We supply gas chromatography laboratories, where traces of water, oil vapour and oxygen in the carrier gas spoil columns and detectors. We need an inline gas purifier trap for the line between the gas supply and the instrument.

1. Volume: 4,000 a year.
2. Gas: helium, hydrogen, nitrogen or argon at up to 15 bar and 5 L/min (measured at atmospheric pressure). It must not burst below four times that pressure.
3. Purity: no more than 0.2 ppm each of water, hydrocarbons and oxygen at the outlet.
4. Capacity before replacement: at least 20 g of water, 15 g of hydrocarbons and 0.9 L of oxygen.
5. Connections: 1/8 in (3.175 mm) copper tube at each end. The port must accept the standard 5/16-20 twin-ferrule nuts already on customers' lines, with the tube entering 12.7 mm from the nut's outer end.
6. Mounting: upright on a wall, in customers' existing clips for round bodies of 50.8 to 63.5 mm.
7. Size and mass: no more than 520 mm long as delivered, and no more than 1.5 kg.
8. Dust: no particle over 50 microns may leave either end.
9. Storage: twelve months on the shelf without air spoiling the contents. A technician must be able to open it with ordinary spanners.
10. Surroundings: indoors, 10 to 80 °C beside a hot instrument, with no power supply.
11. Marking: flow direction readable from the front, with space to record ten cylinder changes.
12. Service: none. A spent trap is replaced whole.

We make gas fittings and small pressure vessels. We have sheet-metal work, welding, machining, tube forming, metal spinning, heat treatment and clean assembly, and suppliers for castings, mouldings, filters, seals, print and chemicals.

---

**What the gas and the wall demand**

1. **Pressure.** I rate the trap at 17.2 bar (250 psi) and 8 L/min, above the 15 bar and 5 L/min asked for, and check the barrel at four times the rating, 68.8 bar. Nothing moves in service. The other loads are spanner torque at the ports and a pressure surge on the dust filters.

2. **Air is the main enemy.** At 0.2 ppm, and over a year on the shelf, small leaks count. I want few joints, metal seals where possible, and no rubber, since air seeps through it.

**How much sorbent, and in what order**

3. **Four layers, 750 cc in all.** From the inlet:
   - 200 cc (135 g) of 13X molecular sieve for water. 20 g of water loads it to 15% by weight, against the roughly 20% I allow.
   - 230 cc (115 g) of activated carbon. 15 g of hydrocarbons loads it to 13%.
   - 260 cc (220 g) of reduced copper on alumina for oxygen. 0.9 L is 0.0375 mol and uses 0.075 mol of copper, or 4.8 g. Contact time matters more than the total copper: at 5 L/min (83 cc/s) the layer gives 3.1 s of empty-bed contact at atmospheric pressure, and at 8 L/min 2.0 s.
   - 60 cc (40 g) of sieve as a guard. In hydrogen, the oxygen caught can come back as water: 0.075 mol, or 1.35 g, which is 3.4% of this layer's mass.

   Water is taken out first because it weakens the carbon and the copper.

4. **One bottle, not three in series.** Separate traps would allow separate replacement, but they have six ports instead of two, and each port can let air in.

**Fitting 750 cc between the clips and the height limit**

5. **60.3 mm outside diameter.** A 50.8 mm tube with a 3 mm wall has a bore area of 1,576 mm², so the bed alone would be 476 mm long. That leaves 44 mm of the 520 mm, while the fittings and nuts project 27 mm at each end. A 63.5 mm tube would be shorter, but it sits at the clips' upper limit with nothing left for tolerance or a label. At 60.3 mm the bed is 328 mm long, running 17 mm into each shoulder.

**A pressure wall with no joint in it**

6. **One tube, both ends spun down to necks.** Screwed end caps need large seals, usually rubber. Welded caps add two girth welds, and the bottle would still have to be filled through a port afterwards. Spinning leaves two small threaded openings as the only joints in the bottle's wall.

7. **Aluminium 6063-T6, 3 mm wall.** Hoop stress at 68.8 bar is 6.88 × 57.3 / (2 × 3) = 66 MPa, against a yield of about 170 MPa. The neck sets the wall, not the barrel. Spinning thickens 3 mm to 5 mm there, which leaves 3.6 mm around the pipe thread just inside the chamfered mouth. A 2 mm tube thickening in proportion would leave about 2 mm. In stainless steel at 3 mm the straight barrel alone weighs 1.27 kg, and the sorbents add 0.51 kg, over the limit. Thinner stainless would leave less metal at the neck.

8. **Neck bore 11.1 mm.** This is the tap drill for 1/4-18 NPT and over five times the largest 2 mm granule, so the sorbents pour through it. No rigid full-width separator can pass, so the layers lie directly on each other. Equal grain size and tight packing are meant to keep them apart.

**Ports that open without disturbing the neck**

9. **Separate brass fittings.** A tube port cut straight into the neck would save a joint, but its 2.3 mm passage could not be filled through. Each fitting enters its neck by 8.6 mm, two turns past hand tight, with PTFE tape in the thread. The hexagon is 14.29 mm across flats because the pipe thread grows to 14.1 mm at its large end, and a 1/2 in bar would not contain it. A second spanner on this hexagon keeps nut torque off the neck seal.

10. **Twin-ferrule port.** The cone is 40 degrees included and the tube socket is 6 mm deep. Finger tight, the nut has 2.3 mm left before the hexagon. Setting the ferrules takes three quarters of a turn, or 0.95 mm.

11. **One-piece shipping plug.** Closing the ports with ferrules on a dummy tube would use up a pair at each end. A coned brass plug under the same nut seals metal to metal, and two new pairs of ferrules travel loose with the trap.

**Keeping dust in and the bed tight**

12. **Frits.** A 40 micron sintered stainless disc, 8 × 1.6 mm, is pressed into each fitting. Behind it the bore widens to 6 mm, so gas crosses 28 mm² of frit rather than the 4 mm² of the passage. A surge at the inlet pushes the disc towards the bed with up to 1.72 × 50.3 = 86 N, so a circlip backs up the press fit.

13. **Glass-wool wads.** Each is squeezed from 35 to 14 cc. Together they can follow 42 cc of settling, over 5% of the bed, if they spring back fully; how far they do after months under load is to be tested.

**Making 4,000 a year**

- Body: sawn tube, spun hot at both ends, solution treated and aged, then trimmed, drilled, taper tapped, brushed and cleaned. Spinning asks for round shoulders and a generous neck root.
- Fitting and nut: turned from hexagon bar, so the flats come with the stock. Threads need reliefs or run-out.
- Ferrules and plug: turned from round bar, each with its working faces cut in one chucking.
- Label: printed polyester film, die-cut with 2 mm corner radii. It lies on the straight barrel only.
- Bought: frits, DIN 472 circlips, PTFE tape, baked glass wool and activated sorbents.

**Closing it without letting air in**

1. Gauge the necks, proof test the body at 1.5 times the rating, clean and dry it.
2. Fit frit, circlip and tape to each fitting.
3. In a nitrogen glove box, insert the outlet wad, screw in the outlet fitting and close it with plug and nut.
4. Stand the outlet down. Pour guard sieve, copper, carbon and sieve, vibrating each layer tight.
5. Ram in the inlet wad and screw in the inlet fitting.
6. Leak test both necks with helium, purge through the slackened outlet plug, tighten it, then close the inlet with its plug and nut.
7. Apply the label and pack the loose ferrules.

**Verdicts against the brief**

1. Volume: 4,000 a year is about 16 a working day. The processes suit that, but the glove-box time per trap is still to be worked out; not costed.
2. Pressure and flow: the barrel sees 66 MPa at four times the rating, below yield. The stress in the neck, which the taper thread also wedges open, must be worked out before release. Burst of the whole bottle and flow resistance to be tested.
3. Purity: to be tested.
4. Capacity: to be tested. The sieve's loading is within my allowance; the carbon's loading and the share of copper that reacts at room temperature still have to be proved.
5. Connections: thread met, and tube entry met at 12.7 mm with the nut finger tight. Seal and grip, also with customers' own nuts and ferrules, to be tested. The brass ferrules are for copper tube, not stainless.
6. Clips: met, 60.3 mm, or 60.45 mm over the label.
7. Length met at 457.6 mm; mass met at about 1.14 kg.
8. Dust: 40 micron grade at both ends; retention to be tested.
9. Storage: to be tested. Opening needs two spanners, 7/16 in for the nut and 9/16 in for the fitting: met.
10. Temperature: metals, tape and sorbents withstand 80 °C (6063-T6 is aged at about 175 °C, and PTFE serves to 260 °C). Sorbent capacity at 80 °C and the label adhesive to be tested. No power: met.
11. Marking: the 185 × 70 mm area is there; the print is still to be drawn.
12. Service: met, none needed.

The trade-offs, and what they leave open:
- The taped pipe threads are the only polymer in the gas seal, so every neck is leak tested.
- Layers without separators rely on tight packing and upright mounting. Whether they stay apart in transport is open: a packed trap must be shaken lying down, then checked for mixing.
- The trap does not show when it is spent. That needs an indicating trap downstream; the buyer has yet to be asked whether the laboratories will fit one.
- The neck threads must be gauged on every body.

design.py (build123d, millimetres) builds the pieces and their assembly, and ends with product, the parts list, where each made piece names the folder of its shop programs. Its other words: bodies: what moves as one, the first standing still; joins: how the copies of a body hold; joints: a tree, each at 0 in the pose drawn; after: joints that move first; flexible: thin and springy; stops: copies that meet at the end of a range; order: each copy with the way it comes from, and how far; show: about six seconds of the product at work; stands: false if it is held, hung or bolted down; mounted: what a wall, door or bench holds; set: formed after fitting; comes_out: pulls right out; beside: lies by the product; in_place: wound, tied or threaded where it sits; yearly: how many are made in a year; spec: the ratings, loads, sizes and flows of such a product; fills: oil, gas, sand, potting or vacuum in a vessel, not drawn.

FILE: design.py
"""Inline gas purifier trap: 750 cc nominal, 17.2 bar, 8 L/min, with 1/8 in tube fittings, plugged as shipped."""
from math import acos, asin, cos, degrees, radians, tan

from build123d import *


# Body: one length of tube, both ends spun down to necks, which thickens the wall from 3 to 5
BODY_D = 60.3
BODY_L = 404
BARREL_L = 294
SHOULDER_R = 40
ROOT_R = 10
NECK_D = 21
NECK_CHAMFER = 0.5
WALL = 3
INNER_SHOULDER_R = 33
INNER_ROOT_R = 15

# Neck ports: 1/4-18 NPT to ASME B1.20.1
NPT_D = 13.62  # major diameter at the gauge plane
NPT_HAND_L = 5.8  # from the tip to the gauge plane
NPT_PITCH = 1.411
NPT_L = 14.2
NPT_TAPER = 1 / 16
NPT_ENGAGED = 8.6  # two turns past hand tight
NECK_BORE = 11.1  # the standard's tap drill
PORT_L = 13  # full thread
PORT_MOUTH_D = 14.3
TAPE_D = 14.3
TAPE_BAND = 5  # outside the port
TAPE_W = 12  # the first thread stays bare
TAPE_FILM = 0.03  # three turns, as squeezed between the flanks; the rest fills crests and roots

# Fitting: 1/8 in twin-ferrule tube port, nut thread 5/16-20 UN
TUBE_D = 3.175
UN_D = 7.94
UN_PITCH = 1.27
HEX_AF = 14.29
HEX_L = 6
STUB_L = 8.6
RELIEF_D = 6.3
RELIEF_L = 2
EDGE = 0.3
THREAD_CHAMFER = 0.8
CONE_D = 5.2
CONE_ANGLE = 20
SOCKET_D = 3.3
SOCKET_L = 6
PASSAGE_D = 2.3
PLENUM_D = 6
PLENUM_L = 16
DRILL_POINT = 118
FRIT_D = 8
FRIT_T = 1.6
FRIT_SEAT_D = 7.98  # light press fit
FRIT_DEPTH = 2  # under the pipe end's tip
LEAD_IN_D = 8.2  # a 20 degree cone from the circlip's groove to the seat

# Circlip DIN 472 8 x 0.8: it keeps the frit in against a surge of the full pressure
CLIP_T = 0.8
CLIP_B = 1.1
CLIP_LUG = 2.4
CLIP_GAP = 2.4
CLIP_HOLE = 1
CLIP_BORE = 8.05  # the frit passes it
GROOVE_D = 8.4
GROOVE_W = 0.9
GROOVE_EDGE = 0.8

# Nut
NUT_AF = 11.11
NUT_L = 13
CROWN_D = 10.5
CROWN_L = 2
CROWN_R = 1.2
NUT_BORE = 6.7
NUT_DEPTH = 10.8  # finger tight on the ferrules, the tube goes in 12.7 from the nut's end
NUT_THREAD_L = 8.8
NUT_MOUTH_D = 8.4
NUT_HOLE = 3.4

# Ferrules: a new pair for each port is packed loose with the trap, for the nut to swage on to the user's tube
FERRULE_D = 5.8
FERRULE_BORE = 3.26  # No. 30 reamer, for tube up to 3.25
NOSE_D = 3.8
FRONT_L = 4.6
FRONT_ANGLE = 15  # under the cone's angle, so that the nose wedges first
MOUTH_D = 4.6  # the front ferrule's 90 degree rear cone
BACK_L = 2.2
BACK_ANGLE = 25
FLANGE_L = 1
FERRULES_Y = 40
FERRULE_SPACING = 10

# Shipping plug: one piece, pressed into the fitting's cone by the nut
SEAL_L = 0.8  # the band that lies on the cone
PLUG_HEAD_L = 6
PLUG_L = 8.5

# Packing: the gas crosses frit, wad, sieve, carbon, copper, sieve again, wad and frit.
BED_L = 328  # 750 cc
CARBON_L = 100
OXYGEN_L = 112
GUARD_L = 28  # takes up the water that the copper makes in hydrogen

# Label
LABEL_L = 185
LABEL_W = 70
LABEL_T = 0.15
LABEL_R = 2
LABEL_SHIFT = 23  # toward the inlet
LABEL_EDGE = 82  # degrees from the top to its front edge

# Places along the axis, from the middle of the body
FITTING_L = NPT_L + HEX_L + STUB_L
FITTING_AT = BODY_L / 2 - NPT_ENGAGED
MOUTH_AT = FITTING_AT + FITTING_L
PLUG_AT = MOUTH_AT - (CONE_D - NOSE_D) / 2 / tan(radians(CONE_ANGLE))
NUT_AT = PLUG_AT + PLUG_HEAD_L - NUT_DEPTH
OXYGEN_AT = GUARD_L - BED_L / 2
CARBON_AT = OXYGEN_AT + OXYGEN_L
MOISTURE_AT = CARBON_AT + CARBON_L

CONE_L = (CONE_D - SOCKET_D) / 2 / tan(radians(CONE_ANGLE))
FRONT_CONE_L = (FERRULE_D - NOSE_D) / 2 / tan(radians(FRONT_ANGLE))
SEAL_D = NOSE_D + 2 * SEAL_L * tan(radians(CONE_ANGLE))
BACK_ROOT_D = NOSE_D + 2 * (BACK_L - FLANGE_L) * tan(radians(BACK_ANGLE))
NPT_THREAD_L = NPT_L - 1.5 * NPT_PITCH
NPT_TIP_D = NPT_D - NPT_HAND_L * NPT_TAPER
LEAD_IN_AT = GROOVE_EDGE + GROOVE_W
PLENUM_POINT = PLENUM_D / 2 / tan(radians(DRILL_POINT / 2))
HEX_SLOPE = tan(radians(30))

UP = (Align.CENTER, Align.CENTER, Align.MIN)
DOWN = (Align.CENTER, Align.CENTER, Align.MAX)


def bottle(radius, shoulder, root, neck_d):
    """The spun shape: barrel, shoulders, neck roots and necks."""
    sweep_angle = degrees(acos(1 - (radius - neck_d / 2) / (shoulder + root)))
    end = BODY_L / 2
    with BuildPart() as shape:
        with BuildSketch(Plane.XZ):
            with BuildLine():
                barrel = Polyline((0, end), (0, 0), (radius, 0), (radius, BARREL_L / 2))
                dome = JernArc(barrel @ 1, barrel % 1, shoulder, sweep_angle)
                blend = JernArc(dome @ 1, dome % 1, root, -sweep_angle)
                Polyline(blend @ 1, (neck_d / 2, end), (0, end))
            make_face()
            mirror(about=Plane.XZ)
        revolve(axis=Axis.Z)
    return shape.part


def room():
    """The inside of the body."""
    return bottle(BODY_D / 2 - WALL, INNER_SHOULDER_R, INNER_ROOT_R, NECK_BORE)


def hexagon(flats, length):
    """Hexagon bar on z = 0, its corners chamfered at 30 degrees at both ends."""
    land, corner = flats / 2 - EDGE, flats * 0.6
    drop = (corner - land) * HEX_SLOPE
    with BuildPart() as shape:
        with BuildSketch():
            RegularPolygon(flats / 2, 6, major_radius=False)
        extrude(amount=length)
        with BuildSketch(Plane.XZ):
            Polygon((0, 0), (land, 0), (corner, drop), (corner, length - drop), (land, length), (0, length), align=None)
        revolve(axis=Axis.Z, mode=Mode.INTERSECT)
    return shape.part


def pipe_taper(start, end, over=0):
    """The 1/4-18 NPT thread's cone, or one that lies so much over it, with the fitting's tip on z = 0."""
    with BuildPart() as shape:
        with Locations((0, 0, start)):
            Cone(*[(NPT_TIP_D + z * NPT_TAPER) / 2 + over for z in (start, end)], end - start, align=UP)
    return shape.part


def packing(start, end):
    """What fills the body from one place on its axis to another."""
    with BuildPart() as layer:
        add(room())
        with Locations((0, 0, start)):
            Cylinder(BODY_D / 2, end - start, align=UP, mode=Mode.INTERSECT)
    return layer.part


def make_body():
    with BuildPart() as body:
        add(bottle(BODY_D / 2, SHOULDER_R, ROOT_R, NECK_D))
        rims = body.edges().filter_by(GeomType.CIRCLE).group_by(Axis.Z)
        chamfer(rims[0] + rims[-1], NECK_CHAMFER)
        add(room(), mode=Mode.SUBTRACT)
        for end in (Rot(0, 0, 0), Rot(180, 0, 0)):
            with Locations(end * Pos(0, 0, FITTING_AT)):  # tapped to the gauge, drawn as the fitting wedges it
                add(pipe_taper(NPT_ENGAGED - PORT_L, NPT_ENGAGED), mode=Mode.SUBTRACT)
            with Locations(end * Pos(0, 0, BODY_L / 2)):
                Cone(0, PORT_MOUTH_D / 2, PORT_MOUTH_D / 2, align=DOWN, mode=Mode.SUBTRACT)
    return body.part


def make_fitting():
    with BuildPart() as fitting:
        add(pipe_taper(0, NPT_L + EDGE))
        with Locations((0, 0, NPT_L)):
            add(hexagon(HEX_AF, HEX_L))
        with Locations((0, 0, FITTING_L)):
            Cylinder(RELIEF_D / 2, STUB_L, align=DOWN)
            Cylinder(UN_D / 2, STUB_L - RELIEF_L, align=DOWN)
        ends = fitting.edges().group_by(Axis.Z)
        chamfer(ends[0] + ends[-1], THREAD_CHAMFER)
        with Locations((0, 0, FITTING_L)):
            CounterBoreHole(PASSAGE_D / 2, SOCKET_D / 2, SOCKET_L)
            Cone(SOCKET_D / 2, CONE_D / 2, CONE_L, align=DOWN, mode=Mode.SUBTRACT)
        Cylinder(FRIT_SEAT_D / 2, FRIT_DEPTH + FRIT_T, align=UP, mode=Mode.SUBTRACT)
        with Locations((0, 0, GROOVE_EDGE)):
            Cylinder(CLIP_BORE / 2, GROOVE_EDGE, align=DOWN, mode=Mode.SUBTRACT)
            Cylinder(GROOVE_D / 2, GROOVE_W, align=UP, mode=Mode.SUBTRACT)
        with Locations((0, 0, LEAD_IN_AT)):
            Cone(LEAD_IN_D / 2, FRIT_SEAT_D / 2, FRIT_DEPTH - LEAD_IN_AT, align=UP, mode=Mode.SUBTRACT)
        Cylinder(PLENUM_D / 2, PLENUM_L, align=UP, mode=Mode.SUBTRACT)
        with Locations((0, 0, PLENUM_L)):
            Cone(PLENUM_D / 2, 0, PLENUM_POINT, align=UP, mode=Mode.SUBTRACT)
    return fitting.part


def make_nut():
    with BuildPart() as nut:
        with Locations((0, 0, NUT_L)):
            Cylinder(CROWN_D / 2, CROWN_L, align=DOWN)
        fillet(nut.edges().sort_by(Axis.Z)[-1], CROWN_R)
        add(hexagon(NUT_AF, NUT_L - CROWN_L))
        Hole(NUT_HOLE / 2)
        Cylinder(NUT_BORE / 2, NUT_DEPTH, align=UP, mode=Mode.SUBTRACT)
        Cylinder(UN_D / 2, NUT_THREAD_L, align=UP, mode=Mode.SUBTRACT)
        Cone(NUT_MOUTH_D / 2, 0, NUT_MOUTH_D / 2, align=UP, mode=Mode.SUBTRACT)
    return nut.part


def make_front_ferrule():
    with BuildPart() as ferrule:
        Cone(NOSE_D / 2, FERRULE_D / 2, FRONT_CONE_L, align=UP)
        with Locations((0, 0, FRONT_L)):
            Cylinder(FERRULE_D / 2, FRONT_L - FRONT_CONE_L, align=DOWN)
            CounterSinkHole(FERRULE_BORE / 2, MOUTH_D / 2, counter_sink_angle=90)
    return ferrule.part


def make_back_ferrule():
    with BuildPart() as ferrule:
        Cone(NOSE_D / 2, BACK_ROOT_D / 2, BACK_L - FLANGE_L, align=UP)
        with Locations((0, 0, BACK_L)):
            Cylinder(FERRULE_D / 2, FLANGE_L, align=DOWN)
        Hole(FERRULE_BORE / 2)
    return ferrule.part


def make_plug():
    with BuildPart() as plug:
        Cylinder(TUBE_D / 2, PLUG_L, align=UP)
        with BuildSketch(Plane.XZ):
            Polygon((0, 0), (NOSE_D / 2, 0), (SEAL_D / 2, SEAL_L), (FERRULE_D / 2, FRONT_CONE_L),
                    (FERRULE_D / 2, PLUG_HEAD_L), (0, PLUG_HEAD_L), align=None)
        revolve(axis=Axis.Z)
        chamfer(plug.edges().sort_by(Axis.Z)[-1], EDGE)
    return plug.part


def make_frit():
    with BuildPart() as frit:
        Cylinder(FRIT_D / 2, FRIT_T, align=UP)
    return frit.part


def make_circlip():
    outer = GROOVE_D / 2
    reach, across = outer - CLIP_LUG + CLIP_HOLE, CLIP_GAP / 2 + CLIP_HOLE
    turn = asin(across / reach)
    with BuildPart() as clip:
        with BuildSketch() as flat:
            Circle(outer + CLIP_B)
            with Locations((0, -0.2 * CLIP_B)):
                Circle(outer - 0.8 * CLIP_B, mode=Mode.SUBTRACT)
            with Locations(Rot(0, 0, degrees(turn)) * Pos(-CLIP_GAP / 4, -outer)):
                Rectangle(2 * CLIP_HOLE + CLIP_GAP / 2, 2 * CLIP_LUG)
            mirror(about=Plane.YZ)
            Circle(outer, mode=Mode.INTERSECT)
            Rectangle(CLIP_GAP, 2 * outer, align=(Align.CENTER, Align.MAX), mode=Mode.SUBTRACT)
            fillet(flat.vertices(), 0.2 * CLIP_B)
            with Locations(*[(side * across, -reach * cos(turn)) for side in (-1, 1)]):
                Circle(CLIP_HOLE / 2, mode=Mode.SUBTRACT)
        extrude(amount=CLIP_T)
    return clip.part


def make_thread_tape():
    with BuildPart() as tape:
        with Locations((0, 0, NPT_ENGAGED)):
            Cylinder(TAPE_D / 2, TAPE_BAND, align=UP)
        add(pipe_taper(NPT_ENGAGED + TAPE_BAND - TAPE_W, NPT_ENGAGED, TAPE_FILM))
        add(pipe_taper(0, NPT_L), mode=Mode.SUBTRACT)
    return tape.part


def make_moisture_bed():
    return packing(MOISTURE_AT, BED_L / 2)


def make_carbon_bed():
    return packing(CARBON_AT, MOISTURE_AT)


def make_oxygen_bed():
    return packing(OXYGEN_AT, CARBON_AT)


def make_moisture_guard_bed():
    return packing(-BED_L / 2, OXYGEN_AT)


def make_wad():
    """35 cc of loose glass wool, squeezed to 14: the two wads follow the beds through 5% of settling."""
    return packing(BED_L / 2, FITTING_AT)


def make_label():
    """Wrapped round the z axis, starting at +x."""
    wrap = degrees(LABEL_W / ((BODY_D + LABEL_T) / 2))
    with BuildPart() as label:
        with BuildSketch(Plane.XZ):
            with Locations(((BODY_D + LABEL_T) / 2, 0)):
                Rectangle(LABEL_T, LABEL_L)
        revolve(axis=Axis.Z, revolution_arc=wrap)
        fillet(label.edges().sort_by(SortBy.LENGTH)[:4], LABEL_R)
    return label.part


AXIS_Z = BODY_D / 2
INLET = Location((0, 0, AXIS_Z), (0, 90, 0))
OUTLET = Location((0, 0, AXIS_Z), (0, -90, 0))


def at_both_ends(piece, distance):
    """Copy 1 at the inlet, copy 2 at the outlet."""
    return [end * Pos(0, 0, distance) * piece for end in (INLET, OUTLET)]


if __name__ == "__main__":
    assembly = Compound(children=[
        INLET * make_body(),  # Body-1
        *at_both_ends(make_fitting(), FITTING_AT),  # Fitting
        *at_both_ends(make_frit(), FITTING_AT + FRIT_DEPTH),  # Frit
        *at_both_ends(make_circlip(), FITTING_AT + GROOVE_EDGE),  # Circlip
        *at_both_ends(make_thread_tape(), FITTING_AT),  # Thread tape
        *at_both_ends(make_plug(), PLUG_AT),  # Plug
        *at_both_ends(make_nut(), NUT_AT),  # Nut
        *[Pos(way * FERRULE_SPACING, FERRULES_Y, FRONT_L) * Rot(180, 0, 0) * make_front_ferrule() for way in (1, -1)],  # Front ferrule
        *[Pos(way * 2 * FERRULE_SPACING, FERRULES_Y, BACK_L) * Rot(180, 0, 0) * make_back_ferrule() for way in (1, -1)],  # Back ferrule
        *at_both_ends(make_wad(), 0),  # Wad
        INLET * make_moisture_bed(),  # Moisture bed-1
        INLET * make_carbon_bed(),  # Carbon bed-1
        INLET * make_oxygen_bed(),  # Oxygen bed-1
        INLET * make_moisture_guard_bed(),  # Moisture guard bed-1
        OUTLET * Location((0, 0, -LABEL_SHIFT), (0, 0, -LABEL_EDGE)) * make_label(),  # Label-1
    ])


def thread(male, d, pitch, start, end):
    return {"male": male, "d": d, "pitch": pitch, "from": [0, 0, start], "to": [0, 0, end]}


PORTS = [("inlet", 1, 1), ("outlet", 2, -1)]  # name, copy, outward along x
BEDS = ["Moisture guard", "Oxygen", "Carbon", "Moisture"]  # from the outlet to the inlet
FERRULES = [f"{side} ferrule-{n}" for side in ("Front", "Back") for n in (1, 2)]
NUT_OFF = 13 * 360
PLUG_OUT = 10
BAR = 17.2

product = {
    "name": "Inline gas purifier trap",
    "yearly": 4000,
    "pieces": {
        "Body": {"folder": "body", "material": "aluminium 6063-T6", "finish": "brushed aluminium", "set": True,
                 "threads": [thread(False, NPT_D, NPT_PITCH, way * (BODY_L / 2 - PORT_L), way * BODY_L / 2) for _, _, way in PORTS]},
        "Fitting": {"folder": "fitting", "material": "brass C360", "finish": "brass",
                    "threads": [thread(True, NPT_D, NPT_PITCH, 0, NPT_THREAD_L),
                                thread(True, UN_D, UN_PITCH, FITTING_L - STUB_L + RELIEF_L, FITTING_L)]},
        "Nut": {"folder": "nut", "material": "brass C360", "finish": "brass",
                "threads": [thread(False, UN_D, UN_PITCH, 0, NUT_THREAD_L)]},
        "Front ferrule": {"folder": "front_ferrule", "material": "brass C360", "finish": "brass"},
        "Back ferrule": {"folder": "back_ferrule", "material": "brass C360", "finish": "brass"},
        "Plug": {"folder": "plug", "material": "brass C360", "finish": "brass"},
        "Label": {"folder": "label", "material": "PET", "finish": "#dedde2 plastic"},
        "Wad": {"bought": "glass wool, binder-free and baked, porous filter media, 35 cc loose", "material": "glass wool",
                "finish": "white felt", "grams": 1.5},
        "Frit": {"bought": "porous sintered 316L filter frit 8 x 1.6, 40 micron", "material": "sintered stainless steel",
                 "finish": "stainless steel", "grams": 0.4},
        "Circlip": {"bought": "bore circlip DIN 472 8 x 0.8, groove 8.4 x 0.9, stainless, oil-free",
                    "material": "stainless spring steel 301", "finish": "stainless steel", "grams": 0.14, "flexible": True},
        "Thread tape": {"bought": "PTFE thread seal tape, oil-free", "material": "PTFE", "finish": "white plastic", "grams": 0.2},
        "Moisture bed": {"bought": "13X molecular sieve beads 1 to 2 mm, porous filter media, 200 cc",
                         "material": "zeolite granules", "finish": "#d9c9a3 paint", "grams": 135},
        "Carbon bed": {"bought": "activated carbon granules 1 to 2 mm, porous filter media, 230 cc",
                       "material": "carbon granules", "finish": "#252525 paint", "grams": 115},
        "Oxygen bed": {"bought": "reduced copper on alumina granules 1 to 2 mm, porous filter media, 260 cc",
                       "material": "catalyst granules", "finish": "#6b3d2e paint", "grams": 220},
        "Moisture guard bed": {"bought": "13X molecular sieve beads 1 to 2 mm, porous filter media, 60 cc",
                               "material": "zeolite granules", "finish": "#d9c9a3 paint", "grams": 40},
    },
    "bodies": {
        "frame": ["Body-1"],
        **{f"{port} nut": [f"Nut-{n}"] for port, n, _ in PORTS},
        **{f"{port} plug": [f"Plug-{n}"] for port, n, _ in PORTS},
    },
    "joins": [
        ["Label-1", "Body-1", "glue"],
        *[[f"Frit-{n}", f"Fitting-{n}", "press"] for n in (1, 2)],
        *[[f"Thread tape-{n}", f"Fitting-{n}", "linked"] for n in (1, 2)],  # wound on, then wedged by the taper
    ],
    "joints": [
        # 0 is pulled up on the plug; on a tube, 3/4 turn past finger tight ends 0.55 further in
        *[{"name": f"{port} nut", "type": "screw", "on": "frame", "moves": f"{port} nut", "at": [way * MOUTH_AT, 0, AXIS_Z],
           "axis": [way, 0, 0], "pitch": UN_PITCH, "range": [0, NUT_OFF], "comes_out": True} for port, _, way in PORTS],
        *[{"name": f"{port} plug", "type": "slide", "on": "frame", "moves": f"{port} plug", "at": [way * PLUG_AT, 0, AXIS_Z],
           "axis": [way, 0, 0], "range": [0, PLUG_OUT], "comes_out": True, "after": {f"{port} nut": NUT_OFF}} for port, _, way in PORTS],
    ],
    "stops": [
        *[{"joint": f"{port} nut", "at": 0, "between": [f"Nut-{n}", f"Plug-{n}"]} for port, n, _ in PORTS],
        *[{"joint": f"{port} plug", "at": 0, "between": [f"Plug-{n}", f"Fitting-{n}"]} for port, n, _ in PORTS],
    ],
    "stands": False, "mounted": ["Body-1"],  # in use it hangs upright in two wall clips, which are sold apart
    "beside": FERRULES,
    "fills": [{"in": "Body-1", "of": "helium", "litres": 0.3}],  # between the granules and in the wads
    "order": [
        {"put": ["Body-1"]},  # ports gauged, proof tested at 1.5 times the rating, cleaned and dried
        *[{"group": f"{port} fitting", "steps": [
            {"put": [f"Fitting-{n}"]},
            {"put": [f"Frit-{n}"], "from": [-way, 0, 0], "travel": 5},
            {"put": [f"Circlip-{n}"], "from": [-way, 0, 0], "travel": 5},
            {"put": [f"Thread tape-{n}"], "in_place": "wound"}]} for port, n, way in PORTS],
        # From here until both plugs are tight, all is done in a nitrogen glove box (O2 and H2O under 1 ppm), where the
        # activated sorbents are unsealed. Wool and granules go in through a funnel whose spout covers the port's thread.
        {"put": ["Wad-2"], "in_place": "opened"},  # pushed through the neck in tufts, which spring open in the shoulder
        {"put": ["@outlet fitting"], "from": [-1, 0, 0], "travel": 15},
        *[{"put": [f"{piece}-2"], "from": [-1, 0, 0], "travel": 20} for piece in ("Plug", "Nut")],
        # Outlet down, each layer is weighed in and vibrated level and tight; grains of one size don't sift into each other.
        *[{"put": [f"{bed} bed-1"], "in_place": "poured"} for bed in BEDS],
        {"put": ["Wad-1"], "in_place": "opened"},  # rammed in tuft by tuft, until it presses on the beds
        {"put": ["@inlet fitting"], "from": [1, 0, 0], "travel": 15},
        # Both necks are leak tested with helium at the rating; it then purges the beds through the slackened outlet plug.
        *[{"put": [f"{piece}-1"], "from": [1, 0, 0], "travel": 20} for piece in ("Plug", "Nut")],
        {"put": ["Label-1"], "from": [0, 0, 1], "travel": 40},  # its printed flow arrows point to the outlet, -x
        {"put": FERRULES, "from": [0, 1, 0], "travel": 20},  # packed with the trap
    ],
    "show": [{"move": {f"{port} {part}": to}, "seconds": seconds}
             for port, _, _ in PORTS for part, to, seconds in (("nut", NUT_OFF, 2), ("plug", PLUG_OUT, 1))],
    "spec": {
        "size": [2 * (PLUG_AT + PLUG_L), BODY_D, BODY_D], "bar": BAR, "range_c": [0, 100], "watts": 0, "grams": 1140,
        "meets": ["He", "H2", "N2", "Ar"],
        "wetted": ["Body-1", *[f"{bed} bed-1" for bed in BEDS],
                   *[f"{piece}-{n}" for n in (1, 2) for piece in
                     ("Thread tape", "Fitting", "Frit", "Circlip", "Wad", "Front ferrule", "Plug")]],
        "mates": [*[[f"Fitting-{n}", "compression 1/8", [way * MOUTH_AT, 0, AXIS_Z], [way, 0, 0]] for _, n, way in PORTS],
                  *[[f"Fitting-{n}", "5/16-20"] for n in (1, 2)], ["Body-1", "1/4 NPT"]],
        "loads": [{"in": "Body-1", "bar": BAR}],
        "flows": [{"of": "helium", "bar": BAR, "bore": PASSAGE_D,
                   "in": [PLUG_AT - 1, 0, AXIS_Z], "out": [1 - PLUG_AT, 0, AXIS_Z],
                   "open": {f"{port} {part}": to for port, _, _ in PORTS for part, to in (("nut", NUT_OFF), ("plug", PLUG_OUT))}}],
    },
}
